A railway station's logistics team moves boxed meals from a delivery bay to shops across public concourses. Staff push trolleys today and have too few hands for it. They need a self-driving towing robot with a platform cart behind it, working among passengers on level tiled floors that are sometimes wet, with an occasional shallow ramp. Staff must also be able to drive it by hand, and to part it from the cart without tools.

The railway wants it dressed as a bullet train with a friendly mascot, whose face can change and which announces itself. People must notice it over a crowd. Anyone beside or behind the train must be able to stop it. A loss of power, or of the tow connection, must never leave the cart free to roll.

The maker is a small special-machinery shop. At this volume it can't make hardened moulds or dies, and two fitters build each train with hand tools.

| Target or limit | Value |
|---|---|
| Volume | 3 trains a year |
| Payload | 300 kg |
| Load | 8 cartons, each 360 × 530 × 379 mm high |
| Speed | 4 km/h |
| Loaded running without a pause | 3 h, on a 24 V supply |
| Ramp, full load, dry | 1 in 30 |
| Parked cart, no power, any load | holds on 1 in 12 |
| Braking distance from 4 km/h, wet tiles, any load | 0.6 m at most |
| Detection of people | ISO 3691-4 test pieces: 200 mm across, lying; 400 mm high, standing |
| Turning radius at the drive wheels | 2.5 m or less |
| Width | 950 mm at most |
| Height | 2,300 mm at most |
| Length, train straight | 4,200 mm at most |
| Mass, empty train | 200 kg at most |
| Warning light | at least 1.5 m above the floor |

## Design

## What the load does to the train

Eight cartons can stand in several ways. Three abreast are 1,080 mm wide, over the limit. One layer, two abreast, is 2.12 m long and takes the train past 4.2 m. Single file, two high, stands on a base 530 mm wide at most, and tips sideways more easily than two abreast under one net, 722 mm wide. So they stand two abreast, two rows, two high, on a deck 800 × 1,450 mm at 365 mm. The load's top is then at about 1.12 m.

For the drive I take the mass limit plus payload, 500 kg or 4,905 N. Rolling at 2% asks 98 N and a 1 in 30 ramp 164 N, together 262 N. Stopping from 1.11 m/s in 0.6 m asks 1.11²/1.2 = 1.03 m/s², or 514 N.

## Two driven wheels, at the hitch end

A single steered drive wheel needs a steering actuator and one motor of twice the power. Two fixed wheels steer by their speed difference, with two swivelling casters in front. I put the drive wheels at the rear. A drawbar pull of about 210 N at 222 mm height then shifts 210 × 222/624 = 75 N onto them.

Each 260 mm wheel has a 250 W motor of 0.8 Nm at 3,000 rpm and a 32:1 worm gearbox. At 70% efficiency that gives 17.8 Nm, against 262/2 × 0.13 = 17.0 Nm needed. Top speed is 3,000/32 × π × 0.26 m = 4.6 km/h. The wheel's middle is 92 mm from the gearbox's middle and the 6004 bearings stand 20 mm to each side of it. A wheel load of 258 N puts 258 × 112/40 = 720 N on the outer one, which is light duty.

On wet floors grip is tighter than torque. With an estimated 45% of a 100 kg tug on the drive axle, plus the 75 N, dry tyres hold about 0.6 × 515 = 309 N. Wet ones hold about 180 N: enough for level floors with a gentle start, not for the ramp.

## The cart has to brake itself

Braking with the tug alone fails. On wet tiles its tyres give about 150 N, and 500 kg then needs well over 1 m, even with the rolling drag's help. A parted cart would also roll away. So all four cart castors have spring-applied drums: 10 Nm on the 160 mm front wheels, 30 Nm on the 250 mm rear ones. That is 2 × 10/0.08 = 250 N and 2 × 30/0.125 = 480 N, as far as the tyres grip.

A lever under the cart's handle pulls the drums off through four cables, and an electromagnet holds it up under tow. The cables pull 220 N in all, 18 mm from the lever's pivot; the magnet acts at 28 mm, so it holds 220 × 18/28 = 141 N plus the lever's weight. The magnet is rated 400 N; I expect about 300 N on this 3 mm keeper. A stop, a flat battery or a parted plug lets the lever drop. A 200 N spring-return actuator lifts it again, so nobody reaches between tug and cart.

## A hitch that doesn't twist the tug

A rigid coupling would put eight wheels on one frame, and an uneven floor could lift a drive wheel. A plain vertical pin frees only the turn. I use an M16 rod end on a 16 mm drop pin in front, and a cross hinge at the drawbar's rear with ±12°. The cart steers about its fixed rear axle, 1.7 m behind the pin.

At a 2.5 m radius the hitch stands at asin(1.7/2.52) + atan(0.34/2.5) = 50°. Rubber stops at ±60° leave room. With both motors at their peak, 47 Nm each, the pull is 723 N; over the 40 mm jaw the pin sees 7.2 Nm, or 18 MPa.

The coupling frame is clamped to the cart and stays on it. To uncouple, staff pull the R-clip, the pin and the magnetic plug by hand.

## Seeing people, and touching them gently

Both safety scanners hang head down and look out 95 and 122 mm above the floor, below the top of a 200 mm test piece. The front field reaches 2 m: 0.75 m to the bumper hoop, 0.33 m of response at 0.3 s, 0.5 m of braking, and margin. The hoop, an 8 mm acetal rod, leads the nose by 89 mm and trips after 12. That covers creeping only, so the scanners must act first at speed.

Stop buttons sit on both sides of the tug, on its deck and on the cart's tail. The nose has none; there the hoop is the stop.

## Four layers, each with its own process

At three a year, anything that needs a hardened mould is out.

The tug's chassis is welded from S235: 20 × 40 × 2 and 30 × 40 × 2 tube and laser-cut plate, with a folded battery tray between the rails. The hitch pin's holes and the casters' bearing seats are finished after welding. Four aluminium posts carry a frame of 30 mm slotted profile, which needs only sawing, drilling and tapping, and lets sensors move during commissioning. Two profiles run up as the mast.

The shell is 4 mm ABS sheet, routed and bonded on cleats. Its tapered nose is vacuum-formed over one simple tool, so it needs draft. The base cover and mascot are hollow shapes with built-in screw seats, and are sintered in PA12; the cover is split in three to fit the printer.

The cart's deck frame is welded from 25 × 50 × 1.5 tube. Its middle cross rail takes 395/1,062 of 2,943 N, or 1,095 N, over 750 mm: 103 Nm on 2,800 mm³, or 37 MPa. Each side rail takes half of that load in the middle of a 790 mm span: 548 × 0.79/4 = 108 Nm, or 39 MPa. The 1.52 mm deck sheet spans 370 mm and sees 0.00384 × 370²/(2 × 1.52²) = 114 MPa. The most loaded castors carry about 120 kg each of their 200 kg rating.

## Energy and wiring

Towing on the level takes 98 N × 1.11 m/s = 109 W at the wheels, about 205 W from the battery, with 70% efficiency in the gearboxes and an estimated 76% in the motors. Computers, sensors, lights and brake coils take about 140 W. Two 12.8 V, 50 Ah LiFePO4 batteries hold 1,280 Wh; 90% of that lasts 1,152/345 = 3.3 h.

Power runs through a 60 A fuse, isolator and contactor to the motor driver. Mast leads lie in the profiles' inner slots. Brake cables keep 50 mm bends and pass through one grommet in the cart's deck. The cart's lead hangs in a loop over the hitch pin.

## Building and opening it

The fitters weld and coat the chassis, then add switchgear, gearmotors, casters and bumper. Batteries drop in from above, under webbing straps. The profile frame and electronics follow, then the shell, lowered over the mast, then the mascot's head. For service the shell's rear panel unscrews to reach the electronics. The middle cover slides out sideways, and each battery follows by its handle.

## Check against the brief

- **Volume:** met; no hardened mould or die has to be made.
- **Payload and cartons:** met by calculation, with 114 MPa in the deck sheet, 39 MPa in the frame's rails (S235 yields at 235 MPa) and 120 of 200 kg on a castor.
- **Speed:** met, 4.6 km/h available for 4.
- **Running time:** 3.3 h calculated on 24 V; to be tested.
- **Ramp:** the rated pull is 274 N against 262 N, too close on an estimated efficiency and drag. Both are to be measured; if the pull falls short, a 36:1 gearbox still gives 4 km/h. Dry grip of about 309 N is to be tested. A loaded train must not take a wet ramp.
- **Parking on 1 in 12:** holds by calculation. A full cart of about 378 kg needs 309 N of 730 N. With only the front row loaded it needs 186 N, which the front drums give alone. A front fork that stands uphill of its stem's resting side may first swing round and let the cart settle by up to twice its 40 mm trail; to be tested, with swivel locks as the remedy. On a dry ramp I don't expect it. A full cart's rear drums hold it alone, with 480 N. With only the front row loaded the slope turns each fork with 186/2 × 0.04 = 3.7 Nm at most; its braked tyre, 30 mm wide on the floor under about 1,000 N, resists with 0.6 × 1,000 × 0.03/4 = 4.5 Nm, and the rear tyres help.
- **Braking:** estimated 0.5 m at worst, with only the front row loaded; to be tested.
- **Detection:** both scan planes are low enough; to be tested with the test pieces.
- **Turning:** met, 2.16 m at the stops and 2.42 m at the outer wheel, of 2.5 m.
- **Width:** met, about 840 of 950 mm.
- **Height:** met, 2,045 of 2,300 mm at the camera.
- **Length:** met, about 3.7 of 4.2 m.
- **Mass:** the budget is 156.5 kg, but a tally of the pieces comes nearer 179 kg. Both are under 200 kg; to be weighed.
- **Warning light:** met, its middle is at 1.76 m, above the 1.5 m asked.
- **Stops beside and behind:** not met yet. The side buttons stand at 0.51 m and the tail's at 0.28 m, under the 0.6 m that ISO 13850 recommends, and the cart's sides have none. The buttons must move up, and the cart's sides get their own.
- **Hand driving, face and voice:** drawn as a joystick, a 10.1 inch display and a 5 W speaker; loudness in a crowd is to be tested.

Also open are wet grip (the railway must say whether wet ramps can be closed), a tug on four wheels without suspension (if a drive wheel goes light on its floors, the casters need a rocking axle), a hoop that protects only at a creep (that speed must be worked out), and a brake lifter with little in hand: 200 N against an estimated 175 N. If the measured force is higher, it needs a stronger actuator.

design.py (build123d, millimetres) builds the pieces and their assembly, and ends with product, the parts list, where each made piece names the folder of its shop programs. Its other words: bodies: what moves as one, the first standing still; joins: how the copies of a body hold; joints: a tree, each at 0 in the pose drawn; stops: copies that meet at the end of a range; couples: gears, screws, belts and cables; rolls: how it runs on the floor; cables: drawn only; order: each copy with the way it comes from, and how far; show: about six seconds of the product at work; along: threaded on before the wire is fixed; bends: pressed aside as the other moves; carries: the load of its use; yearly: how many are made in a year; spec: the ratings, loads, sizes and flows of such a product; drives: what moves each axis; tools: tool points with their payload. Part 1 of 6:

FILE: design.py
"""Station parcel tug: a two-wheel drive base under a bullet-train shell and mascot, towing a platform cart."""

from bisect import bisect
from contextlib import contextmanager
from functools import cache
from itertools import accumulate
from math import acos, asin, atan2, ceil, cos, degrees, hypot, radians, sin, tan

from build123d import *


# x points to the robot's left, y to its rear, z up; the drive axle lies over y = 0.
T12, T15, T19, T3, T5, T6, T8, T10, T20 = 1.21, 1.52, 1.9, 3.04, 4.76, 6.35, 7.94, 9.53, 19.05  # stock sheet and plate
CLEAR = {3: 3.4, 3.5: 4, 4: 4.5, 4.2: 4.8, 4.8: 5.5, 5: 5.5, 6: 6.6, 8: 9}  # clearance holes
GRIP = 0.025  # soft sleeves are so much under size, and soft plugs so much over
PILOT = {3.5: 2.8, 4.2: 3.3, 4.8: 3.8}  # pilot holes of tapping screws in plastics

# Drive
TYRE_D, TYRE_W, WHEEL_X = 260, 76, 260
AXLE_Z = TYRE_D / 2
RIM_SEAT_D, RIM_LIP_D, RIM_BORE, RIM_BACK, RIM_WEB, RIM_FACE = 188, 200, 178, -30, 20, 35
RIM_NOSE_D, RIM_BEAD_D, RIM_LEAD, RIM_BEAD = 181, 192, 8, 10  # the tyre rides up a cone and drops behind a bead
SPOKES, WINDOW_R, WINDOW_D, WHEEL_PCD = 5, (46, 66), (16, 38), 62
HUB_BACK, HUB_D, HUB_FLANGE_D, HUB_FLANGE_T, HUB_PILOT_D, HUB_WELL_D, HUB_SEAT = -52, 36, 80, 10, 44, 32, 4
SHAFT_D, KEY_W, KEY_L = 17, 5, 32  # DIN 6885 key
GEAR_X, GEAR_HALF, GEAR_L, WORM_RISE, RATIO = 168, 33, 50, 30, 32
GEAR_HOLES = [(x, y) for x in (-20, 20) for y in (-25, 25)]
MOTOR_D, MOTOR_L, MOTOR_FLANGE_T, BRAKE_L, ENCODER_L = 80, 120, 8, 32, 18
MOTOR_HOLES = [(x, z) for x in (-33, 33) for z in (-33, 33)]

# Chassis
RAIL_X, RAIL_W, RAIL_H, RAIL_Z, RAIL_Y, TUBE_WALL = 115, 20, 40, 202, (-680, 200), 2
RAIL_TOP = RAIL_Z + RAIL_H
GEAR_TOP = RAIL_Z - T10 - AXLE_Z
POST_D, FRONT_POST, REAR_POST, KEY_HOLE = 28, (80, -390), (180, 70), 16
TRAY_Z, TRAY_Y = 100, (-595, -45)
TRAY_X, TRAY_FLOOR = RAIL_X - RAIL_W / 2, TRAY_Z + T19
BATTERY, BATTERY_Y, BATTERY_POLE = (195, 130, 160), (-280, -150), (75, 42)  # U1 size, 170 high over its terminals
BATTERY_PLAY, BATTERY_PAD, STOP_STRIP = 1.4, (100, 30, 5), (100, 15, 1.5)  # steel stops at the ends and hard pads at the sides locate the cases; rubber strips take up the play
STRAP_W, STRAP_T, BUCKLE = 25, 1.5, (40, 32, 11)  # webbing and a plastic buckle: nothing that conducts lies over a battery
TERMINAL_D, TERMINAL_H, BOOT_WALL = 16, 10, 3
DRIVER_Y, DRIVER_HOLES = -535, [(x, y) for x in (-70, 70) for y in (-40, 40)]
DRIVER_POSTS = {"plus": (-37, 40), "minus": (20, 40), "0 V": (2, 40), "CAN": (-10, -10), "charge": (-28, -10), "inhibit": (-40, -30), "stop": (-20, -34),
                "motor": (65, 30), "brake": (78, 0), "encoder": (52, 0)}
CONTACTOR_AT, FUSE_AT, FUSE_PITCH, SWITCHGEAR_HOLES = (-25, -425), (36, -414), 22, [(0, -18), (0, 18)]
ISOLATOR_AT, TRAY_PORT, STOP_ANGLE = (-445, 165), (-375, 165), (20, 2, 160)
NECK_D, NECK_FLATS, NECK_PLAY = 24, 22, 0.5  # M24 necks with two flats, which keep the isolator and the socket from turning

# Casters
CASTER_X, CASTER_Y, CASTER_D, CASTER_W, TRAIL = 247, -674, 200, 50, 50
HEAD_D, HEAD_Z, HEAD_H, HEAD_SEAT, HEAD_BORE = 50, 238, 58, 38, 31.98  # 32 N7
ARM_SWEEP, ARM_W = 25, 30
ARM_L = CASTER_X / cos(radians(ARM_SWEEP))
FORK_W, FORK_TOP, FORK_R, CASTER_HUB_W = 76, 235, 6, 50
STEM_D, STEM_HEX, STEM_HEAD, STEM_L = 12, 19, 8, 62
BEARINGS = {"6201": (12, 32, 10, 18.4), "608": (8, 22, 7, 12.5), "6004": (20, 42, 12, 27)}  # bore, outside, width, inner ring
SPACERS = {  # bore, outside, length
    "Stem collar": (12.1, 18, HEAD_Z - FORK_TOP),
    "Stem spacer": (12.1, 18, HEAD_SEAT - 20),
    "Axle collar": (8.1, 12, (FORK_W - CASTER_HUB_W) / 2 - T5),
    "Axle spacer": (8.1, 12, CASTER_HUB_W - 14),
}

# Base cover: y, half width, height of the belt, x and z of the shoulder, x of the hood's edge, top
COVER_ROWS = [(-690, 84, 292, 74, 305, 30, 309), (-682, 126, 294, 108, 316, 38, 322), (-664, 164, 294, 140, 328, 46, 337),
              (-630, 190, 290, 158, 338, 54, 353), (-560, 204, 288, 166, 346, 64, 369), (-470, 210, 288, 168, 350, 72, 378),
              (-370, 212, 288, 168, 348, 76, 378), (-260, 212, 288, 168, 340, 76, 368), (-150, 212, 286, 168, 330, 76, 354),
              (-40, 212, 284, 168, 324, 76, 344), (60, 212, 284, 168, 320, 74, 336), (115, 210, 282, 164, 314, 68, 326),
              (145, 186, 280, 144, 300, 56, 308)]
COVER_STEPS = (28, 23, 34, 34, 46, 38, 18, 56)  # how the points of a section are spaced
COVER_WALL, COVER_CHIN, COVER_RIM = 3, 251, 268
COVER_SEAMS, SEAM_GAP = (FRONT_POST[1], -138), 0.8  # three sections fit the printer, and come out sideways under the bed
COVER_SCREW_Y, COVER_FOOT_Y = ((-440,), (-330, -230), (-100, 20)), -540
BADGE, BADGE_Z = (130, 34, 2), 285
CHIN_SCREW, CHIN_LUG_T = (160, -674), 6
LENS_AT, LENS_FACING, LENS_T = (116, -671, 327), (0.2, -0.7, 0.7), 2
HOOD_RIB, HOOD_RIB_H, COVER_RECESS = ((40, -678), (54, -678), (72, -410), (52, -410)), 3, 1.2
ARCH_X, ARCH_R, ARCH_START, GUARD_X = (205, 228), (140, 168), 38, 292
GUARD_SCREWS, GUARD_SCREW_R = (62, 90, 118), 152

# Slotted profile, series 30, slot 8
CELL, CORE_D, SLOT_W, SLOT_LIP, SLOT_DEPTH, END_THREAD = 30, 6.8, 8.2, 2, 9, 24

# Bumper
BEAM_Y, BEAM_L, BEAM_SCREW_X, BUMPER_POST_Z, BUMPER_ARM_Z = -695, 290, (90, 125), 110, 126
BOOM_Y, GUSSET_X, GUSSET_Y, JUNCTION_Y, JUNCTION_EARS = -835, 55, (-822, -785), -778, (-37, 37)
BAR_Y, BAR_L, BAR_Z, EDGE_L = -885, 600, BUMPER_ARM_Z + CELL + T8, 620
TREAD_L, TREAD_SCREW_X = 486, 232
PIVOT_Y, LEAN, BUMPER_SWING = BAR_Y + CELL / 2, 22, 22
BLOCK, BLOCK_TAIL, BLOCK_TOP, BLOCK_SOCKET, STOP_ALONG = 19, 25, 55, 30, 32
SWITCH_ALONG, SWITCH_AHEAD = 44, 6.5  # the block leaves its switch after 4 degrees
BLOCK_X = BAR_L / 2 + T5 + 10
KNEE, KNEE_R, WHISKER_D, WHISKER_REACH, TOE_IN = 125, 25, 12, 110, 12
SOCKET_BORE = WHISKER_D + 0.2
HOOP_D, HOOP_GRIP, HOOP_STRAIGHT, HOOP_TILT = 8, 25, 20, 5
HOOP_FLANK, HOOP_FLANK_R = 45, 500  # the hoop leads the nose by 89, and trips after 12
HOOP_TURN = TOE_IN + HOOP_FLANK
HOOP_X = BLOCK_X - (WHISKER_REACH + HOOP_STRAIGHT) * sin(radians(TOE_IN)) - HOOP_FLANK_R * (cos(radians(TOE_IN)) - cos(radians(HOOP_TURN)))
HOOP_TIP_R = HOOP_X / cos(radians(HOOP_TURN))
WHISKER_BEND = degrees(acos(sin(radians(LEAN + HOOP_TILT)) * cos(radians(TOE_IN))))

# Upper frame and mast
FRAME_X, BED_Z, BED_Y, FRONT_RAIL_Y = 306, 476, (-707, 187), -692
BED_TOP, CROSS_L = BED_Z + 2 * CELL, 2 * FRAME_X - CELL
POST_L = BED_Z - RAIL_TOP - T6
RISER_Y, TOP_Z, TOP_Y, NOSE_POST_Y, NOSE_POST_Z = (-636, 130), 876, (-1058, 170), -1043, 590
POLE_Y = -330
TOP_CROSS_Y = (FRONT_RAIL_Y, POLE_Y, 60)
SPINE_W, SPINE_SCREW_X = 60, 20
MAST_X, MAST_Y, MAST_TOP = 82, FRONT_RAIL_Y - CELL, 1640
LANTERN_Z, LANTERN_D = 1760, 190
STOP_Y, STOP_BOX, STOP_TRAVEL = -482, (66, 70, 62), 4
DECK_STOP_AT, PANEL_HOLE = (-170, 100), 22.3  # IEC 60947-5-1
CORNER_SCREW_X = 262

# Shell
SHELL_X, SHELL_Y, SHELL_Z, DECK_Z, PANEL_T, CLEAT_T = 335, (-1090, 190), 548, 920, 4, 10
DECK_UNDER, SHELL_IN = DECK_Z - PANEL_T, SHELL_X - PANEL_T
NOSE_L, NOSE_X, NOSE_TOP, NOSE_WALL, NOSE_R, GLUE_LINE = 132, 137, 784, 3, 5, 0.1
NOSE_Z = SHELL_Z + 7  # the underside has 3 degrees of draft
CAP_DEPTH, CAP_SAG, CAP_SCREWS = 72, 60, [(x, z) for x in (-90, 90) for z in (-70, 70)]
CAP_Z = (NOSE_Z + NOSE_TOP) / 2
SIDE_SCREW_Z, LAMP_AT = (631, 803), (-1005, 587)
DECK_SCREW_Y, CROSS_CLEAT_Y = (-900, -540, -140), (FRONT_RAIL_Y + 2, POLE_Y, 60)
REAR_SCREW_X, REAR_SCREW_Z, PANEL_GAP = SHELL_IN - 10, (25, 180, 335), 0.5
STICK_Y, STICK_BALL_Z, STICK_TILT, POD_HOLES = -1030, 40, 20, [(0, 20), (0, 80)]
STACK_Y, STACK_D, STACK_TIER, STACK_FOOT = 110, 44, 42, 196

# Mascot, measured from its middle on the deck
MASCOT_Y, SKIN = -765, 3
TORSO_FRONT = -92
TORSO_ROWS = [(0, 176, 105, 58), (58, 171, 101, 56), (116, 158, 92, 50), (172, 136, 80, 35)]  # z, half width, back, corner
TORSO_H, SHELF_Z, SHELF_T = TORSO_ROWS[-1][0], 83, 12
TORSO_SCREWS = [(x, y) for x in (-140, 140) for y in (-60, 48)]
BIB_SCREWS = [(-35, 163), (35, 163), (-85, 18), (85, 18)]
TORSO_SEAM_X, SHOULDER_WELL = 118, (6, 64)  # the well: across, and above the shelf
NECK_X, NECK_Y, NECK_R, NECK_H = 134, (-90, 78), 34, 36
NECK_SCREWS, NECK_SIDE_SCREW = [(x, z) for x in (-56, 56) for z in (15, 27)], (29, 27)
SHOULDER_AT, SPLAY, FOREARM_L, HAND_D, SHOULDER_HOLES = (110, -52), 9, 212, 56, (-8, 28)
HEAD_W, HEAD_HIGH, HEAD_Y, HEAD_R, FACE_T = 324, 203, (-117, 95), 10, 6
HEAD_FLOOR = TORSO_H + NECK_H
HEAD_SCREWS = [(x, y) for x in (-112, 112) for y in (-50, 30)]
FACE_SCREWS = [(x, z) for x in (-153, 153) for z in (-92, 92)]
WINDOW, DISPLAY = (235, 150), (250, 165, 20)
DISPLAY_POSTS = [(x, z) for x in (-138, 138) for z in (-40, 40)]
VESA = [(x, z) for x in (-37.5, 37.5) for z in (-37.5, 37.5)]  # VESA 75
HAT_Y, HAT_D, HAT_BAND_D, HAT_BAND, HAT_H = 4, 296, 280, 15, 43
HAT_SCREWS, HAT_RIM_SCREWS, HAT_PEAK_SCREW = [(-40, -35), (40, -35), (0, 25)], [(-70, 107), (70, 107)], (0, -129)

# Pipe frame
PIPE_D, PIPE_WALL, PIPE_Z, PIPE_BAR_L, BRACE_X, BRACE_LEAN = 28, 1, 19, 440, 82, 14
POLE_L, POLE_WALL, BRACE_L, PIPE_START = 960, 2, 180, 18
FOOT_HOLE_Y, POLE_SOCKET = 36, (44, 118)  # across, high

# Hitch
HITCH_Y, HITCH_Z, HITCH_YAW, YAW_RANGE, TILT_RANGE = 340, RAIL_Z + RAIL_H / 2, 13, 60, 15
PIN_D, PIN_PLAY, BUSH_D, BUSH_L, BUSH_FLANGE, BUSH_PLAY, BUSH_PRESS = 16, 0.1, 20, 15, (26, 2.3), 0.1, 0.06
BALL_D, BALL_W, EYE_D, EYE_W, SHANK_L = 28.6, 21, 42, 15, 66  # rod end ISO 12240-4, series K, M16
JAW_BUSH_L, JAW_BUSH_H = 9, (RAIL_H - BALL_W) / 2  # the ball lies on this bush, with as much room again above it
JAW_BUSH_CONE = [(BUSH_FLANGE[0] / 2, 2), (9.5, JAW_BUSH_H)]
DRAWBAR_W, DRAWBAR_H, DRAWBAR_Y, DRAWBAR_THREAD, PITCH_Y, DRAWBAR_TAIL = 32, 35, 42, 28, 480, 95
YAW_STOP_R, YAW_STOP_D = 130, 30
YAW_STOP_ANGLE = radians(YAW_RANGE) + asin((DRAWBAR_W + YAW_STOP_D) / 2 / YAW_STOP_R)
YAW_STOPS = [(s * YAW_STOP_R * sin(YAW_STOP_ANGLE), YAW_STOP_R * cos(YAW_STOP_ANGLE)) for s in (1, -1)]
LOBE_ASIDE, LOBE_CORNERS = DRAWBAR_W / 2 + 4, ((YAW_STOP_R + 25, 14), (30, 12))  # the edge of a stop's lobe, beside the drawbar at full lock: along it, radius
BUFFER_D, BUFFER_H, BUFFER_REACH = 30, 40, 65

# Cart and coupling frame, measured from the hitch pin
CART_X, CART_Y, CART_TOP, CART_RAIL, CART_WALL = 400, (525, 1975), 365, (25, 50), 1.5
CART_Z = CART_TOP - T15 - CART_RAIL[1]
COUPLER_L, COUPLER_Y, COUPLER_Z, COUPLER_POST_X, COUPLER_POST_Z = 790, CART_Y[0] - CELL / 2, CART_TOP - CELL, 175, (172, 512)
COUPLER_BAR_L, COUPLER_BAR_Z, REST_X, STUB_X, STUB_L = 468, 440, 270, 329, 110
BUFFER_Z = CART_TOP - 2 * CELL - T8 - BUFFER_H
PITCH_RANGE = degrees(acos(DRAWBAR_H / 2 / hypot(BUFFER_Z - HITCH_Z, BUFFER_REACH + BUFFER_D / 2)) - atan2(BUFFER_REACH + BUFFER_D / 2, BUFFER_Z - HITCH_Z))
CASTOR_X, CASTOR_Y, CASTOR_D, CASTOR_TRAIL, BEARER_PITCH = (270, 310), (770, 1700), (160, 250), 40, 140  # front and rear, as far out as the skirts let them turn
STOOL, STOOL_WALL, STOOL_H = (80, BEARER_PITCH), 3, 80
CASTOR_H, CASTOR_HOLES = (CART_Z - T8 - STOOL_H, CART_Z - T8), [(x, y) for x in (-52.5, 52.5) for y in (-40, 40)]
UPRIGHT, UPRIGHT_H, UPRIGHT_LEAN, UPRIGHT_R, UPRIGHT_REACH = 30, 485, 42, 90, 228
UPRIGHT_X, UPRIGHT_Y = CART_X - CART_RAIL[0] - UPRIGHT / 2, CART_Y[0] + CART_RAIL[0] + UPRIGHT / 2  # in the frame's front corners
CRUSH_D, CRUSH_WALL, CRUSH_HOLE = 14, 2.5, 14.29  # 9/16 inch drill
GRIP_D, GRIP_ALONG = 28, 210
PANEL_Y, PANEL_Z, PANEL_RIM, PANEL_GUSSET_X = UPRIGHT_Y - 10, (485, 820), 25, 126
HANGER_Y, SKIRT_Z, SKIRT_SCREW_Z, SKIRT_STRIP = (660, 1020, 1905), (57, 270), (120, 240), 36
SKIRT_JOINT_L, SKIRT_NOTCH, SKIRT_FOOT_SCREW = 80, (1730, 1840, 180), (HANGER_Y[1], 78)
CARTON, CARTON_Y, NET_T, NET_PITCH, NET_DROP = (360, 530, 379), 583, 3, (64, 92), 286
STOP_TAB = (70, 64)
ROPE_EYE_D, ROPE_EYE_R, ROPE_EYE_LEG, ROPE_EYE_Z = 6, 9, 12, (630, 720)

# The cart's dead-man brake, measured from the handle's axis
HOOD_X, HOOD_BACK, HOOD_FLOOR = 125, 86, -98
BRAKE_BAR_D, BRAKE_BAR_L, BRAKE_GRIP_L, BRAKE_BAR_AT, BRAKE_REACH, BRAKE_SWING = 10, 576, 100, (4, -36), 60, 30
BRAKE_PIVOT = (BRAKE_BAR_AT[0] + BRAKE_REACH, BRAKE_BAR_AT[1])
BRAKE_STOP_D, BRAKE_STOP_L = 12, 36
BRAKE_STOP_Z = BRAKE_BAR_AT[1] - BRAKE_REACH * sin(radians(BRAKE_SWING)) - (BRAKE_BAR_D + BRAKE_STOP_D) / 2
MAGNET_D, MAGNET_H, MAGNET_Y = 40, 30, 36
WIRE_X, WIRE_Y = (50, 26), 46  # to the front and the rear castors; their nipples lie between the magnet and the switch
WIRE_SPOTS = [(s * x, WIRE_Y) for s in (1, -1) for x in WIRE_X]
WIRE_D, SHEATH_D, SHEATH_R = 1.6, 5, 50  # 7 x 19 stainless wire in a lined sheath, and the radius of its bends
NIPPLE_D, NIPPLE_SEAT = 8, 6.6  # a ball that rocks in its hole as the lever swings
LEVER_RIM, LEVER_RIM_X, LEVER_RELIEF = 15, 100, (4, 10)
LIFTER_AT, LIFTER_D, LIFTER_L, LIFTER_NOSE, LIFTER_STROKE = (-85, 13), 36, 110, (-14, 12), 33
LIFTER_PAD, LIFTER_SQUEEZE = (25, 10), 1.5  # the pad presses the keeper home
LIFTER_TIP = BRAKE_BAR_AT[1] - BRAKE_BAR_D / 2 + LIFTER_SQUEEZE - LIFTER_PAD[1] - LIFTER_STROKE - HOOD_FLOOR
LEVER_SWITCH, LEVER_SWITCH_X = (54, 24, MAGNET_H - 2), 85
WIRE_PULL, BRAKE_CAM_RISE, BRAKE_ARM_L, BRAKE_ARM_X, BRAKE_LUG_Y = 11, 45, 60, -37.5, -70  # on the rear castors
STEM_BOSS_H, BRAKE_ROD_Z = 30, (-42, 17, 22)  # on the front castors: the rod's foot, shoulder and top with the brake off
DECK_PORT, SHEATH_SPREAD, CART_LEAD_X, CART_BOX_X, CART_BOX_SOCKETS = (-90, 566), (44, 11), -55, 30, (-21, -7, 7, 21)

# Electronics
SHELF_X, SHELF_SCREW_X = 230, 215
COMPUTER_AT, COMPUTER_HOLES = (-110, -250), [(x, y) for x in (-50, 50) for y in (-50, 50)]  # VESA 100
PLAYER_AT, CONVERTER_AT, UNIT_HOLES = (-110, -10), (120, -10), [(-35, 0), (35, 0)]
BOARD, BOARD_AT, BOARD_HOLES = (150, 100, 1.6), (120, -230), [(x, y) for x in (-69, 69) for y in (-44, 44)]
COMPUTER_PORTS = {"front scanner": (-65, -1), "lidar": (-39, -1), "depth camera": (-13, -1), "camera": (13, -1), "joystick": (39, -1), "CAN": (65, -1),
                  "rear scanner": (-65, 1), "player": (-40, 1), "12 V": (30, 1), "board": (60, 1)}  # x, and the side they face
PLAYER_PORTS = {"computer": (-40, -1), "projector": (-20, -1), "speaker": (0, -1), "display": (20, -1), "12 V": (40, -1)}
CONVERTER_PORTS = {"24 V": (-38, -1), "board": (-12, -1), "player": (14, -1), "computer": (38, -1)}
COMPUTER, PLAYER, CONVERTER = (160, 130, 44), (100, 70, 32), (110, 74, 32)
BOARD_RISE, BOARD_SOCKETS = 10, {"lantern": (-12, -38), "right lamp": (8, -38), "left lamp": (26, -38), "safety": (50, -38), "computer": (-52, 38), "stack": (-15, 38), "24 V": (52, 38)}
SAFETY, SAFETY_AT = (120, 60, 45), (130, -340)
SAFETY_PLUGS = {"coil": (-48, -18), "driver": (-48, 0), "bumper": (-48, 18), "front scanner": (12, -18), "left stop": (48, -18), "right stop": (-18, 0), "deck stop": (8, 0),
                "board": (-8, 18), "cart": (20, 18), "rear scanner": (48, 18)}
GUARD_LEAD_X, CART_SOCKET_X, CART_SOCKET_EARS = 205, -100, (-24, 24)
LOOM_AT, LAMP_LEAD_X, STOP_CLIP_Y = (0, -346), 260, {"left": (-520, -470), "right": (-320,)}
SCANNER_LEAD_X = COMPUTER_AT[0] + COMPUTER_PORTS["rear scanner"][0]
SENSOR_PLATE_Z, SENSOR_SCREW_Z, SPEAKER_Z, PROJECTOR_ALONG = (560, 730), (610, 700), 610, 62
SCANNER_HOLES, PAIR_HOLES = [(x, y) for x in (-22, 22) for y in (-15, 15)], [(-20, 0), (20, 0)]
PROJECTOR_HOLES = [(x, y) for x in (-16, 16) for y in (-16, 16)]
LIDAR_Y, DEPTH_Y = -95, -125
# Both safety scanners hang head down. The front one looks out under the bumper, 95 above the floor, and the rear one under the hitch, at 122:
# they see a person lying on the floor (ISO 3691-4: test pieces 200 across lying, and 400 high standing).
SCANNER_W, SCANNER_REACH, SCANNER_PORT, SCANNER_SCREW_RISE = 80, 42, 25, 31
FRONT_SCANNER, REAR_SCANNER, SCANNER_BRIDGE = (BEAM_Y + CELL / 2 + SCANNER_REACH, 165), (175, RAIL_Z - T10), 50  # y and z of their seats
ARM_CLIP_X = 60
ARM_CLIP_Y = CASTER_Y + (CASTER_X - ARM_CLIP_X) * tan(radians(ARM_SWEEP))

X, Y, Z = Vector(1, 0, 0), Vector(0, 1, 0), Vector(0, 0, 1)
ADD, CUT, KEEP = Mode.ADD, Mode.SUBTRACT, Mode.INTERSECT
SIDES = (1, -1)


# ---------------------------------------------------------------- sketches and features

def outline(*corners):
    """A face through corners (u, v), or (u, v, radius) where one is rounded."""
    points, turns = [Vector(c[0], c[1]) for c in corners], []
    for k, corner in enumerate(corners):
        p, r = points[k], corner[2] if len(corner) > 2 else 0
        a, b = (points[k - 1] - p).normalized(), (points[(k + 1) % len(points)] - p).normalized()
        half = radians(a.get_angle(b)) / 2
        turns.append((p + a * (r / tan(half)), p + (a + b).normalized() * (r / sin(half) - r), p + b * (r / tan(half))) if r else (p, None, p))
    edges = []
    for (start, middle, end), following in zip(turns, turns[1:] + turns[:1]):
        if middle is not None:
            edges.append(Edge.make_three_point_arc(start, middle, end))
        if (following[0] - end).length > 1e-6:
            edges.append(Edge.make_line(end, following[0]))
    return Face(Wire(edges))


def rect(u0, u1, v0, v1, r=0):
    return outline((u0, v0, r), (u1, v0, r), (u1, v1, r), (u0, v1, r))


def centred(w, h, r=0):
    return rect(-w / 2, w / 2, -h / 2, h / 2, r)


def disc(d, u=0, v=0):
    return Face(Wire.make_circle(d / 2, Plane((u, v, 0))))


def hexagon(flats):
    return outline(*[polar(flats / 3 ** 0.5, 60 * k) for k in range(6)])


def flatted(d, flats):
    """A disc with two flats, across u."""
    return (disc(d) & centred(flats, d + 1)).faces()[0]


def both_sides(*half):
    """An outline that is symmetric about u = 0, from the corners of its +u half."""
    return outline(*half, *[(-c[0], *c[1:]) for c in half[::-1] if c[0]])


def polar(r, angle):
    return r * cos(radians(angle)), r * sin(radians(angle))


def ring(r, count, start=90):
    return [polar(r, start + 360 * k / count) for k in range(count)]


def bent(points, t, r):
    """The section of a bent sheet: points follow one face, the metal lies to their left, r is the inside radius."""
    ps = [Vector(*p) for p in points]
    ways = [(b - a).normalized() for a, b in zip(ps, ps[1:])]
    near, far = [], []
    for k, p in enumerate(ps):
        a, b = ways[max(k - 1, 0)], ways[min(k, len(ways) - 1)]
        turn, q = a.cross(b).Z, p + Z.cross(a + b) * (t / (1 + a.dot(b)))
        radii = (0, 0) if abs(turn) < 1e-9 else (r + t, r) if turn > 0 else (r, r + t)
        near.append((p.X, p.Y, radii[0]))
        far.append((q.X, q.Y, radii[1]))
    return outline(*near, *far[::-1])


def prism(face, axis, start, end, mode=ADD):
    """Extrudes a sketch along X (drawn in y, z), Y (drawn in x, z) or Z (drawn in x, y)."""
    plane = Plane.YZ.offset(start) if axis == X else Plane.XZ.offset(-start) if axis == Y else Plane.XY.offset(start)
    return extrude([plane * f for f in (face if isinstance(face, list) else [face])], abs(end - start), dir=axis * (1 if end > start else -1), mode=mode)


def holes(spots, d, axis, start, end):
    prism([disc(d, *spot) for spot in spots], axis, start, end, CUT)


def pins(spots, d, axis, start, end):
    prism([disc(d, *spot) for spot in spots], axis, start, end)


def turned(*corners, mode=ADD, on=Plane.XY):
    """Revolves corners (radius, z) about the z axis of a plane."""
    return revolve(on * (Plane.XZ * outline(*corners)), Axis(on.origin, on.z_dir), mode=mode)


def tube_section(w, h, wall):
    return Face(centred(w, h, 1.5 * wall).outer_wire(), [centred(w - 2 * wall, h - 2 * wall, 0.5 * wall).outer_wire()])


def annulus(outside, inside):
    return Face(disc(outside).outer_wire(), [disc(inside).outer_wire()])


def tapped(d, depth):
    """Corners of a blind tapped hole from z = 0 down: thread, three pitches of tap drill, the drill's point."""
    core, floor = round(d - PITCH[d], 1) / 2, depth + 3 * PITCH[d]
    return (0, 0), (d / 2, 0), (d / 2, -depth), (core, -depth), (core, -floor), (0, -floor - core / tan(radians(59)))


def pipe_run(section, *legs, start=Location()):
    """Sweeps a section from start along its z; a leg is a length, or (angle, radius) of a bend toward its x."""
    where, edges = start, []
    for leg in legs:
        if isinstance(leg, tuple):
            arc = [where * Pos(leg[1], 0, 0) * Rot(0, leg[0] * f, 0) * Pos(-leg[1], 0, 0) for f in (0, 0.5, 1)]
            edges.append(Edge.make_three_point_arc(*[a.position for a in arc]))
            where = arc[2]
        else:
            edges.append(Edge.make_line(where.position, (where := where * Pos(0, 0, leg)).position))
    return sweep(start * section, Wire(edges))


def cord_plane(u, v, lean):
    """The plane through (u, 0, v) whose z axis leans toward -x."""
    return Plane((u, 0, v), x_dir=(cos(radians(lean)), 0, sin(radians(lean))), z_dir=(-sin(radians(lean)), 0, cos(radians(lean))))


# ---------------------------------------------------------------- standard parts

PITCH = {3: 0.5, 4: 0.7, 5: 0.8, 6: 1, 8: 1.25, 12: 1.75, 16: 2}
BUTTON_HEADS = {3: (5.7, 1.65, 2), 4: (7.6, 2.2, 2.5), 5: (9.5, 2.75, 3), 6: (10.5, 3.3, 4), 8: (14, 4.4, 5)}  # across, high, key
CAP_HEADS = {4: (7, 4, 3), 5: (8.5, 5, 4), 6: (10, 6, 5), 8: (13, 8, 6)}
WIDE_WASHERS = {6: (6.4, 25, 4), 8: (8.4, 21, 4)}  # bore, outside, thickness
NUTS = {8: (13, 6.8, 9.2), 12: (18, 10.8, 14.4)}  # flats, hexagon, over the nylon ring
THIN_NUTS = {6: (10, 3), 16: (24, 8)}  # flats, high
BRACKETS = {"Corner bracket": (35, 28, 21), "Small bracket": (28, 20, 15)}  # leg, width, to the holes


def make_button_screw(d, length):
    across, high, key = BUTTON_HEADS[d]
    with BuildPart() as p:
        turned((0, -length), (0.4 * d, -length), (d / 2, 0.1 * d - length), (d / 2, 0), (across / 2, 0), (across / 2, 0.15 * high),
               (0.45 * across, 0.4 * high), (0.35 * across, 0.72 * high), (0.21 * across, high), (0, high))
        prism(hexagon(key), Z, 0.4 * high, high, CUT)
    return p.part


def make_cap_screw(d, length):
    across, high, key = CAP_HEADS[d]
    with BuildPart() as p:
        turned((0, -length), (0.4 * d, -length), (d / 2, 0.1 * d - length), (d / 2, 0), (across / 2, 0), (across / 2, 0.9 * high), (0.45 * across, high), (0, high))
        prism(hexagon(key), Z, 0.45 * high, high, CUT)
    return p.part


def make_tapping_screw(d, length):
    with BuildPart() as p:
        turned((0, -length), (0.1 * d, -length), (d / 2, 0.8 * d - length), (d / 2, 0), (0.95 * d, 0), (0.95 * d, 0.48 * d), (0.63 * d, 0.83 * d), (0, 0.83 * d))
        prism(centred(0.9 * d, 0.18 * d), Z, 0.4 * d, d, CUT)
        prism(centred(0.18 * d, 0.9 * d), Z, 0.4 * d, d, CUT)
    return p.part


def make_set_screw(d, length):
    with BuildPart() as p:
        turned((0, -length), (0.39 * d, -length), (d / 2, 0.12 * d - length), (d / 2, 0), (0, 0))
        prism(hexagon(d / 2), Z, -1.5, 0, CUT)
    return p.part


def make_locknut(d):
    flats, high, over = NUTS[d]
    with BuildPart() as p:
        prism(hexagon(flats), Z, 0, high)
        turned((0, 0), (flats / 2, 0), (0.6 * flats, 0.08 * flats), (0.6 * flats, high - 0.08 * flats), (flats / 2, high), (0, high), mode=KEEP)
        turned((0, high), (0.47 * flats, high), (0.4 * flats, over), (0, over))
        holes([(0, 0)], d, Z, 0, over)
    return p.part


def make_thin_nut(d):
    flats, high = THIN_NUTS[d]
    with BuildPart() as p:
        prism(hexagon(flats), Z, 0, high)
        holes([(0, 0)], d, Z, 0, high)
    return p.part


def make_sleeve(bore, outside, length):
    with BuildPart() as p:
        prism(annulus(outside, bore), Z, 0, length)
    return p.part


def make_inner_ring(size):
    bore, _, width, race = BEARINGS[size]
    return make_sleeve(bore, race, width)


def make_outer_ring(size):
    _, outside, width, race = BEARINGS[size]
    inside, land = race / 2 + 0.05, outside / 2 - 0.2 * (outside - race) / 2 - 0.5
    with BuildPart() as p:
        turned((inside, 0.3), (land, 0.3), (land, 0), (outside / 2, 0), (outside / 2, width), (land, width), (land, width - 0.3), (inside, width - 0.3))
    return p.part


def make_tube_plug(w, h, wall):
    with BuildPart() as p:
        prism(centred(w, h, 1.5 * wall), Z, 0, 3)
        prism(centred((w - 2 * wall) * (1 + GRIP), (h - 2 * wall) * (1 + GRIP), wall), Z, -12, 0)
    return p.part


def make_panel_sleeve(length):
    """z = 0 is the face under its flange."""
    with BuildPart() as p:
        turned((3.2, -length), (4, -length), (4, 0), (6, 0), (6, 1), (3.2, 1))
    return p.part


def make_slot_nut():
    """z = 0 is the profile's face, and x runs along its slot; a sprung ball on the slot's floor keeps it where it is put."""
    with BuildPart() as p:
        prism(both_sides((7, -6), (7, -SLOT_LIP), (3.9, -SLOT_LIP), (3.9, -0.4)), X, -8, 8)
        holes([(0, 0)], 6, Z, -6, 0)
        turned((0, -6), (2, -6), (2, -SLOT_DEPTH, 1.6), (0, -SLOT_DEPTH), on=Plane((5.5, 0, 0)))
    return p.part


def make_corner_bracket(name):
    """Its legs lie along +x and +z."""
    leg, wide, reach = BRACKETS[name]
    with BuildPart() as p:
        prism(outline((0, 0), (leg, 0), (leg, 4), (4, leg), (0, leg)), Y, -wide / 2, wide / 2)
        prism(rect(4, leg + 1, 4, leg + 1), Y, 3 - wide / 2, wide / 2 - 3, CUT)
        holes([(reach, 0)], CLEAR[6], Z, 0, 4)
        holes([(0, reach)], CLEAR[6], X, 0, 4)
    return p.part


def make_grommet(t):
    with BuildPart() as p:
        turned((9, -2.5), (11.5, -2.5), (13.2, 0), (12, 0), (12, t), (14, t), (14, t + 2), (9, t + 2))
    return p.part


CLIP_RISE = 7


def make_cable_clip():
    """Its eye lies along x."""
    with BuildPart() as p:
        prism(centred(20, 20, 2), Z, 0, 2)
        prism(both_sides((5.5, 2), (5.5, CLIP_RISE + 5.5, 4)), X, -4, 4)
        holes([(0, CLIP_RISE)], 6.4, X, -4, 4)
    return p.part


def make_unit(w, l, h, spots, ports=()):
    """A bought case on z = 0, with M4 holes below and keyed sockets (x, side) on its -y or +y face."""
    with BuildPart() as p:
        prism(centred(w, l, 4), Z, 0, h)
        holes(spots, 4, Z, 0, 9)
        for x, side in ports:
            prism(rect(x - 8, x + 8, h / 2 - 6, h / 2 + 6), Y, side * l / 2, side * (l / 2 + 10))
    return p.part


# ---------------------------------------------------------------- slotted profiles

def cores(cells):
    return [(CELL * (k - (cells - 1) / 2), 0) for k in range(cells)]


@cache
def profile_section(cells):
    """30 x 30 or 30 x 60, its long side along x."""
    half = [(SLOT_W / 2, 0), (SLOT_W / 2, SLOT_LIP), (8.25, SLOT_LIP), (8.25, 5.4), (4.6, SLOT_DEPTH)]
    slot = [(-u, v) for u, v in half] + half[::-1]
    w, h, corners = cells * CELL / 2, CELL / 2, []
    for turn, reach, side, middles in ((0, h, w, cores(cells)), (90, w, h, cores(1)), (180, h, w, cores(cells)), (270, w, h, cores(1))):
        edge = [(-side, -reach, 2)] + [(m + u, v - reach, 0) for m, _ in middles for u, v in slot]
        c, s = polar(1, turn)
        corners += [(u * c - v * s, u * s + v * c, r) for u, v, r in edge]
    voids = [disc(CORE_D, *core) for core in cores(cells)] + [disc(4, i * (w - 3.4), j * (h - 3.4)) for i in SIDES for j in SIDES]
    if cells == 2:
        voids.append(both_sides((5.2, -13.2), (5.2, -8.4), (9, -4.4), (9, 4.4), (5.2, 8.4), (5.2, 13.2)))
    return Face(outline(*corners).outer_wire(), [v.outer_wire() for v in voids])


SUNK_D, SUNK_FLOOR = 14.5, 6  # a counterbore ends in the far slot, so that an M8 head clamps that slot's lips onto the other piece


def stations(places, start, way, screw, across=(0,), sunk=False):
    """Cross holes of a profile: (distance from its start, side that it is drilled from, offset across, diameter)."""
    return [(s - start, way, offset, d) for s in places for offset in across for d in [CLEAR[screw]] + [SUNK_D] * sunk]


def bed_rail_holes(outside):
    return stations([FRONT_RAIL_Y, FRONT_POST[1], REAR_POST[1]], BED_Y[0], outside, 8, BOTH_CORES, True) + stations(RISER_Y, BED_Y[0], -X, 8, sunk=True)


def top_rail_holes(outside):
    return stations(TOP_CROSS_Y, TOP_Y[0], outside, 8, sunk=True) + stations([NOSE_POST_Y, *RISER_Y], TOP_Y[0], X, 8, sunk=True)


BOTH_CORES, MAST_PAIR = (-CELL / 2, CELL / 2), (-MAST_X, MAST_X)
PROFILES = {  # cells, length, ends tapped M8 (0 the start, 1 the end), cross holes
    "Bumper beam": (1, BEAM_L, (), stations(BOTH_CORES, -BEAM_L / 2, X, 8)),
    "Bumper post": (2, RAIL_TOP - CELL - BUMPER_POST_Z, (1,), stations([BUMPER_ARM_Z], BUMPER_POST_Z, Y, 8, BOTH_CORES, True)),
    "Bumper boom": (2, BEAM_Y - CELL / 2 - BOOM_Y, (1,), []),
    "Bumper bar": (2, BAR_L, (0, 1), []),
    "Left bed rail": (2, BED_Y[1] - BED_Y[0], (), bed_rail_holes(Y)),
    "Right bed rail": (2, BED_Y[1] - BED_Y[0], (), bed_rail_holes(-Y)),
    "Bed cross rail": (2, CROSS_L, (0, 1), stations([s * post[0] for post in (FRONT_POST, REAR_POST) for s in SIDES], -CROSS_L / 2, X, 8, sunk=True)),
    "Bed front rail": (2, CROSS_L, (0, 1), stations(MAST_PAIR, -CROSS_L / 2, Y, 6, BOTH_CORES)),
    "Riser": (1, TOP_Z - BED_TOP, (0, 1), []),
    "Left top rail": (1, TOP_Y[1] - TOP_Y[0], (), top_rail_holes(Y)),
    "Right top rail": (1, TOP_Y[1] - TOP_Y[0], (), top_rail_holes(-Y)),
    "Top cross rail": (1, CROSS_L, (0, 1), stations(MAST_PAIR, -CROSS_L / 2, Y, 6) + stations((-SPINE_SCREW_X, SPINE_SCREW_X), -CROSS_L / 2, X, 6)),
    "Nose post": (1, TOP_Z - NOSE_POST_Z, (1,), []),
    "Mast": (1, MAST_TOP - BED_Z, (1,), []),
    "Coupler beam": (2, COUPLER_L, (), stations((-STUB_X, STUB_X), -COUPLER_L / 2, -X, 8, sunk=True)),
    "Coupler stub": (1, STUB_L, (0,), []),
    "Coupler post": (1, COUPLER_POST_Z[1] - COUPLER_POST_Z[0], (), [(HITCH_Z - COUPLER_POST_Z[0], X, 0, PIN_D)]
                     + stations([COUPLER_Z - CELL / 2, COUPLER_Z + CELL / 2, COUPLER_BAR_Z], COUPLER_POST_Z[0], Y, 6)),
    "Coupler bar": (1, COUPLER_BAR_L, (), []),
    "Skirt hanger": (1, CART_Z - SKIRT_Z[0] - 10, (1,), []),
}


def cross_holes(name):
    """(mouth, way out, diameter, depth) of each."""
    cells, _, _, cross = PROFILES[name]
    for s, way, offset, d in cross:
        through, across = (CELL * cells, Y) if way.X else (CELL, X)
        yield Z * s + across * offset + way * (through / 2), way, d, through + (-SUNK_FLOOR if d == SUNK_D else 4)


def make_profile(name):
    cells, length, ends, _ = PROFILES[name]
    with BuildPart() as p:
        prism(profile_section(cells), Z, 0, length)
        for end in ends:
            holes(cores(cells), 8, Z, end * length, end * length + (1 - 2 * end) * END_THREAD)
        for mouth, way, d, depth in cross_holes(name):
            extrude(Plane(mouth, z_dir=way) * disc(d), -depth, mode=CUT)
    return p.part


# ---------------------------------------------------------------- chassis

RAIL_PILOTS, RAIL_PILOT_D = sum(COVER_SCREW_Y, ()), 4.1  # for 4.8 tapping screws in 2 mm of steel
FRONT_PLATE_HOLES = [(-CELL / 2, 8), (CELL / 2, 8), *[(s * x, 6) for s in SIDES for x in BEAM_SCREW_X]]


def make_chassis_rail():
    with BuildPart() as p:
        prism(tube_section(RAIL_W, RAIL_H, TUBE_WALL), Y, *RAIL_Y)
        holes([(0, y) for y in RAIL_PILOTS], RAIL_PILOT_D, Z, 0, RAIL_H)
    return p.part


def make_caster_arm():
    """From the caster's axis along +x to the mitre at which both arms meet."""
    mitre = ARM_W * tan(radians(ARM_SWEEP))
    with BuildPart() as p:
        prism(tube_section(ARM_W, RAIL_H, TUBE_WALL), X, 0, ARM_L + ARM_W)
        prism(outline((ARM_L + mitre, -ARM_W), (ARM_L + 2 * ARM_W, -ARM_W), (ARM_L + 2 * ARM_W, ARM_W), (ARM_L - mitre, ARM_W)), Z, -RAIL_H, RAIL_H, CUT)
        holes([(0, 0)], HEAD_D, Z, -RAIL_H, RAIL_H)
    return p.part


def make_caster_head():
    r, seat = HEAD_D / 2, HEAD_BORE / 2
    with BuildPart() as p:
        turned((seat + 0.5, 0), (r - 0.5, 0), (r, 0.5), (r, HEAD_H - 0.5), (r - 0.5, HEAD_H), (seat + 0.5, HEAD_H), (seat, HEAD_H - 0.5), (seat, HEAD_SEAT + 3),
               (seat - 2, HEAD_SEAT + 3), (seat - 2, HEAD_SEAT), (seat, HEAD_SEAT), (seat, 0.5))
    return p.part


def make_front_plate():
    with BuildPart() as p:
        prism(both_sides((172, -17, 8), (172, 30, 8), (140, 45, 8)), Z, 0, T5)
        holes([(s * CHIN_SCREW[0], CHIN_SCREW[1] - BEAM_Y) for s in SIDES], 5, Z, 0, T5)
        for x, d in FRONT_PLATE_HOLES:
            holes([(x, 0)], CLEAR[d], Z, 0, T5)
    return p.part


def make_post_plate():
    with BuildPart() as p:
        prism(centred(2 * RAIL_X + 8, 44, 5), Z, 0, T6)
        holes([(s * FRONT_POST[0], 0) for s in SIDES], CLEAR[8], Z, 0, T6)
    return p.part


def hitch_plate(front, back, t):
    """Wings from front to back, then a tongue out to the hitch pin. Two lobes hold the ends of the yaw stops; between them the drawbar is free to rise and dip."""
    c, s = polar(1, YAW_RANGE)
    tongue = [*[(along * s + LOBE_ASIDE * c, along * c - LOBE_ASIDE * s, r) for along, r in LOBE_CORNERS], (0, 40, 25)]
    prism(both_sides((202, front, 8), (202, back, 8), (RAIL_X + 4, back, 8), (RAIL_X + 4, RAIL_Y[1], 20), *[(x, HITCH_Y + y, r) for x, y, r in tongue]), Z, 0, t)


OPENING_X, OPENING_END, OPENING_R = 95, HITCH_Y - 40, 12  # the middles of both plates are cut out to save weight


def make_top_plate():
    with BuildPart() as p:
        hitch_plate(REAR_POST[1] - 22, REAR_POST[1] + 22, T6)
        prism(rect(-OPENING_X, OPENING_X, REAR_POST[1] + 30, OPENING_END, OPENING_R), Z, 0, T6, CUT)
        holes([(0, HITCH_Y)], PIN_D + BUSH_PLAY, Z, 0, T6)
        holes([(x, HITCH_Y + y) for x, y in YAW_STOPS], CLEAR[8], Z, 0, T6)
        holes([(s * REAR_POST[0], REAR_POST[1]) for s in SIDES], CLEAR[8], Z, 0, T6)
    return p.part


def make_motor_plate():
    """The rear scanner hangs under the bridge between its openings."""
    with BuildPart() as p:
        hitch_plate(-38, 38, T10)
        prism(rect(-OPENING_X, OPENING_X, 46, REAR_SCANNER[0] - SCANNER_BRIDGE / 2, OPENING_R), Z, 0, T10, CUT)
        prism(rect(-OPENING_X, OPENING_X, REAR_SCANNER[0] + SCANNER_BRIDGE / 2, OPENING_END, OPENING_R), Z, 0, T10, CUT)
        holes([(x, REAR_SCANNER[0] + y) for x, y in SCANNER_HOLES], CLEAR[4], Z, 0, T10)
        holes([(0, HITCH_Y)], BUSH_D, Z, 0, T10)
        holes([(x, HITCH_Y + y) for x, y in YAW_STOPS], CLEAR[8], Z, 0, T10)
        holes([(s * GEAR_X + x, y) for s in SIDES for x, y in GEAR_HOLES], CLEAR[6], Z, 0, T10)
    return p.part


def make_post():
    r = POST_D / 2
    with BuildPart() as p:
        turned((0, 0), (r - 0.5, 0), (r, 0.5), (r, POST_L - 0.5), (r - 0.5, POST_L), (0, POST_L))
        for end in (Plane((0, 0, POST_L)), Plane((0, 0, 0), z_dir=-Z)):
            turned(*tapped(8, END_THREAD), mode=CUT, on=end)
    return p.part


TRAY_SCREWS = ([(x, DRIVER_Y + y) for x, y in DRIVER_HOLES] + [(u + x, v + y) for u, v in (CONTACTOR_AT, FUSE_AT) for x, y in SWITCHGEAR_HOLES])


def make_battery_tray():
    front, back = TRAY_Y
    high, ends = RAIL_TOP - 2 - TRAY_Z, RAIL_Z - 8 - TRAY_Z
    with BuildPart() as p:
        prism(bent([(-TRAY_X, high), (-TRAY_X, 0), (TRAY_X, 0), (TRAY_X, high)], T19, 2), Y, front + 6, back - 6)
        prism(bent([(front, ends), (front, 0), (back, 0), (back, ends)], T19, 2), X, 6 - TRAY_X, TRAY_X - 6)
        holes(TRAY_SCREWS, CLEAR[4], Z, 0, T19)
        holes([(s * FRONT_POST[0], FRONT_POST[1]) for s in SIDES], KEY_HOLE, Z, 0, T19)  # the way to the posts' screws
        holes([(TRAY_PORT[0], TRAY_PORT[1] - TRAY_Z)], 24, X, -TRAY_X, TRAY_X)
        prism(Pos(ISOLATOR_AT[0], ISOLATOR_AT[1] - TRAY_Z) * flatted(NECK_D + NECK_PLAY, NECK_FLATS + NECK_PLAY), X, -TRAY_X, TRAY_X, CUT)
    return p.part


def make_battery_strap():
    """Drawn tight round the tray, both rails and one battery."""
    top, side, (long, wide, high) = TRAY_FLOOR + BATTERY[2], RAIL_X + RAIL_W / 2, BUCKLE
    half = [(0, top), (BATTERY[0] / 2, top), (side, RAIL_TOP), (side, RAIL_Z), (TRAY_X, TRAY_Z), (0, TRAY_Z)]
    with BuildPart() as p:
        prism(bent(half, STRAP_T, 0), Y, -STRAP_W / 2, STRAP_W / 2)
        mirror(about=Plane.YZ)
        prism(centred(long, wide, 3), Z, top, top + high)
    return p.part


def make_terminal_boot():
    """z = 0 lies on the battery's lid; the lead leaves through its neck."""
    r, outside = (1 - GRIP) * TERMINAL_D / 2, TERMINAL_D / 2 + BOOT_WALL
    with BuildPart() as p:
        turned((r, 0), (outside, 0), (outside, TERMINAL_H + 2, 2), (5, TERMINAL_H + 5), (3.1, TERMINAL_H + 5), (3.1, TERMINAL_H), (r, TERMINAL_H))
    return p.part

def make_battery_pad():
    with BuildPart() as p:
        prism(centred(*BATTERY_PAD[:2], 3), Z, 0, BATTERY_PAD[2])
    return p.part


def make_stop_strip():
    with BuildPart() as p:
        prism(centred(*STOP_STRIP[:2]), Z, 0, STOP_STRIP[2])
    return p.part


def make_battery_stop():
    leg, wall, length = STOP_ANGLE
    with BuildPart() as p:
        prism(outline((0, 0), (leg, 0), (leg, wall), (wall, wall), (wall, leg), (0, leg)), X, -length / 2, length / 2)
    return p.part


def make_battery():
    w, l, h = BATTERY
    with BuildPart() as p:
        prism(centred(w, l, 5), Z, 0, h)
        pins([(s * BATTERY_POLE[0], BATTERY_POLE[1]) for s in SIDES], TERMINAL_D, Z, h, h + TERMINAL_H)
        prism(bent([(-48, h), (-48, h + 24), (48, h + 24), (48, h)], 3, 10), Y, -38, -22)  # carrying handle
    return p.part


def make_motor_driver():
    mirrored = [(-x, y) for name, (x, y) in DRIVER_POSTS.items() if name in ("motor", "brake", "encoder")]
    with BuildPart() as p:
        add(make_unit(170, 110, 48, DRIVER_HOLES))
        pins([*DRIVER_POSTS.values(), *mirrored], 12, Z, 48, 58)
    return p.part


def make_contactor():
    with BuildPart() as p:
        prism(centred(46, 56, 4), Z, 0, 30)
        pins([(0, 0)], 42, Z, 30, 60)
        pins([(-12, 0), (12, 0)], 9, Z, 60, 72)
        holes(SWITCHGEAR_HOLES, 4, Z, 0, 9)
    return p.part


def make_fuse_holder():
    with BuildPart() as p:
        prism(centred(3 * FUSE_PITCH, 60, 4), Z, 0, 26)
        pins([(k * FUSE_PITCH, y) for k in (-1, 0, 1) for y in (-20, 20)], 8, Z, 26, 36)
        holes(SWITCHGEAR_HOLES, 4, Z, 0, 9)
    return p.part


def make_panel_nut(thread):
    with BuildPart() as p:
        prism(hexagon(thread + 6), Z, 0, 4)
        holes([(0, 0)], thread, Z, 0, 4)
    return p.part


def make_isolator():
    """z = 0 is the inside of the wall; the key stands out along +z."""
    with BuildPart() as p:
        pins([(0, 0)], 40, Z, -30, 0)
        prism(flatted(NECK_D, NECK_FLATS), Z, 0, 12)
        prism(centred(20, 6, 2), Z, 12, 28)
        pins([(-11, 0), (11, 0)], 8, Z, -42, -30)
    return p.part


def make_charging_socket():
    with BuildPart() as p:
        pins([(0, 0)], 30, Z, -24, 0)
        prism(flatted(NECK_D, NECK_FLATS), Z, 0, 10)
        holes([(0, 0)], 18, Z, 0, 10)
    return p.part


# ---------------------------------------------------------------- drive

SHAFT_OUT = WHEEL_X - GEAR_X  # from the gearbox's middle to the wheel's
WORM_PLANE = Plane((0, 0, WORM_RISE), x_dir=X, z_dir=-Y)


def make_gearbox_case():
    """The output's axis is x; the motor's flange faces -y."""
    with BuildPart() as p:
        prism(outline((-GEAR_L + 8, -46, 30), (GEAR_L - 8, -46, 30), (GEAR_L - 8, GEAR_TOP), (-GEAR_L + 8, GEAR_TOP)), X, -GEAR_HALF + 5, GEAR_HALF - 5)
        pins([(0, 0)], 60, X, -GEAR_HALF, GEAR_HALF)
        prism(rect(-40, 40, WORM_RISE - 40, WORM_RISE + 40, 6), Y, -GEAR_L, 10 - GEAR_L)
        holes([(0, 0)], 50, X, -14, 14)
        holes([(0, 0)], 42, X, -GEAR_HALF, GEAR_HALF)
        turned((0, -34), (5.05, -34), (5.05, -22), (10, -22), (10, 22), (5.05, 22), (5.05, 34), (12, 34), (12, GEAR_L), (0, GEAR_L), mode=CUT, on=WORM_PLANE)
        holes(GEAR_HOLES, 6, Z, GEAR_TOP - 14, GEAR_TOP)
        holes([(x, WORM_RISE + z) for x, z in MOTOR_HOLES], 5, Y, -GEAR_L, 10 - GEAR_L)
    return p.part


def make_output_shaft():
    """The worm wheel on its shaft, along z, outward; its teeth are not drawn."""
    seat, end = SHAFT_OUT + HUB_BACK, SHAFT_OUT + HUB_SEAT - 2
    with BuildPart() as p:
        turned((0, -25.5), (10, -25.5), (10, -14), (13, -14), (13, -9), (22.5, -9), (22.5, 9), (13, 9), (13, 14), (10, 14), (10, seat), (SHAFT_D / 2, seat),
               (SHAFT_D / 2, end - 0.5), (SHAFT_D / 2 - 0.5, end), (6, end), (6, end + 22), (0, end + 22))
        prism(rect(-KEY_W / 2, KEY_W / 2, seat + 8, seat + 8 + KEY_L, 2.5), X, SHAFT_D / 2 - 3, SHAFT_D, CUT)
    return p.part


def make_gearbox_seal():
    with BuildPart() as p:
        turned((12, 0), (21, 0), (21, 6), (12, 6), (8.7, 3))
    return p.part


def make_gearbox_cap():
    with BuildPart() as p:
        turned((0, 4), (18, 4), (18, 0), (21, 0), (21, 6), (0, 6))
    return p.part


def make_key():
    with BuildPart() as p:
        prism(rect(-KEY_W / 2, KEY_W / 2, 0, KEY_L, 2.5), X, 0, KEY_W)
    return p.part


def make_worm():
    """Along z, toward the motor, whose tongue sits in its slot."""
    with BuildPart() as p:
        turned((0, -33.9), (5, -33.9), (5, -21.9), (7, -21.9), (7, 21.9), (5, 21.9), (5, 36), (9, 36), (9, 48), (0, 48))
        prism(centred(4, 20), Z, 39, 48, CUT)
    return p.part


def make_motor_stator():
    """z = 0 is the flange's face, and z runs to the free end."""
    r = MOTOR_D / 2
    with BuildPart() as p:
        prism(centred(MOTOR_D, MOTOR_D, 6), Z, 0, MOTOR_FLANGE_T)
        turned((0, -3), (11.95, -3), (11.95, 0), (r - 1, 0), (r - 1, MOTOR_L - 24), (r, MOTOR_L - 24), (r, MOTOR_L), (0, MOTOR_L))
        turned((0, -3), (9.5, -3), (9.5, 1), (5.05, 1), (5.05, 14), (26, 14), (26, MOTOR_L - 14), (5.05, MOTOR_L - 14), (5.05, MOTOR_L), (0, MOTOR_L), mode=CUT)
        holes(MOTOR_HOLES, CLEAR[5], Z, 0, MOTOR_FLANGE_T)
    return p.part


def make_motor_rotor():
    """Armature and commutator, with the brake's disc and the encoder's code wheel on the free end."""
    disc_z, code_z = MOTOR_L + 4, MOTOR_L + BRAKE_L + 6
    with BuildPart() as p:
        turned((0, -1), (5, -1), (5, 14.2), (8, 14.2), (8, 20), (25, 20), (25, 82), (13, 82), (13, MOTOR_L - 14.2), (5, MOTOR_L - 14.2), (5, disc_z), (24, disc_z), (24, disc_z + 5),
               (4, disc_z + 5), (4, code_z), (13, code_z), (13, code_z + 2), (0, code_z + 2))
        prism(centred(4, 8), Z, -10, -1)
    return p.part


def make_brake():
    with BuildPart() as p:
        turned((25, 0), (35, 0), (35, BRAKE_L - 2), (33, BRAKE_L), (5, BRAKE_L), (5, 9.3), (25, 9.3))
        prism(rect(33, 50, -5, 5), Z, 14, 18)  # release lever
    return p.part


def make_encoder():
    with BuildPart() as p:
        turned((15, 0), (20, 0), (20, ENCODER_L), (0, ENCODER_L), (0, 12), (15, 12))
    return p.part


HUB_FLANGE_BACK = RIM_WEB - HUB_FLANGE_T
HUB_OUTSIDE = [(HUB_D / 2 - 0.5, HUB_BACK), (HUB_D / 2, HUB_BACK + 0.5), (HUB_D / 2, -8), (HUB_PILOT_D / 2, -4), (HUB_PILOT_D / 2, HUB_FLANGE_BACK), (HUB_FLANGE_D / 2, HUB_FLANGE_BACK),
               (HUB_FLANGE_D / 2, RIM_WEB), (HUB_PILOT_D / 2 - 0.03, RIM_WEB), (HUB_PILOT_D / 2 - 0.03, RIM_WEB + 7), (HUB_PILOT_D / 2 - 1, RIM_WEB + 8)]
KEYWAY_TOP = SHAFT_D / 2 + 2.3


def make_hub():
    """Along z, outward from the wheel's middle."""
    with BuildPart() as p:
        turned(*HUB_OUTSIDE, (HUB_WELL_D / 2, RIM_WEB + 8), (HUB_WELL_D / 2, HUB_SEAT), (SHAFT_D / 2, HUB_SEAT), (SHAFT_D / 2, HUB_BACK + 0.5), (SHAFT_D / 2 + 0.5, HUB_BACK))
        prism(rect(0, KEYWAY_TOP, -KEY_W / 2, KEY_W / 2), Z, HUB_BACK, HUB_SEAT, CUT)
        holes(ring(WHEEL_PCD / 2, SPOKES, 54), 6, Z, HUB_FLANGE_BACK, RIM_WEB)
    return p.part


RIM_WEB_FACE = RIM_WEB + 8
RIM_CONE = [(RIM_NOSE_D / 2, RIM_BACK), (RIM_BEAD_D / 2, RIM_BACK + RIM_LEAD)]


def rim_window(angle):
    """A pear-shaped opening between two spokes."""
    (near, far), (small, large) = WINDOW_R, (d / 2 for d in WINDOW_D)
    spread = degrees(asin((large - small) / (far - near)))
    edges = [Edge.make_three_point_arc(*[Vector(centre, 0) + Vector(*polar(r, a)) for a in angles])
             for centre, r, angles in ((far, large, (-90 - spread, 0, 90 + spread)), (near, small, (90 + spread, 180, 270 - spread)))]
    edges += [Edge.make_line(a @ 1, b @ 0) for a, b in (edges, edges[::-1])]
    return Face(Wire(edges)).rotate(Axis.Z, angle)


def make_rim():
    seat, lip, bore, pilot = RIM_SEAT_D / 2, RIM_LIP_D / 2, RIM_BORE / 2, HUB_PILOT_D / 2
    with BuildPart() as p:
        turned((bore, RIM_BACK), *RIM_CONE, (RIM_BEAD_D / 2, RIM_BACK + RIM_BEAD), (seat, RIM_BACK + RIM_BEAD), (seat, RIM_FACE - 4), (lip, RIM_FACE - 4), (lip, RIM_FACE - 1),
               (lip - 1, RIM_FACE), (seat, RIM_FACE), (bore - 1, RIM_WEB_FACE), (pilot, RIM_WEB_FACE), (pilot, RIM_WEB + 0.5), (pilot + 0.5, RIM_WEB), (bore, RIM_WEB))
        prism([rim_window(90 + 360 * k / SPOKES) for k in range(SPOKES)], Z, RIM_WEB, RIM_FACE, CUT)
        holes(ring(WHEEL_PCD / 2, SPOKES, 54), CLEAR[6], Z, RIM_WEB, RIM_FACE)
    return p.part
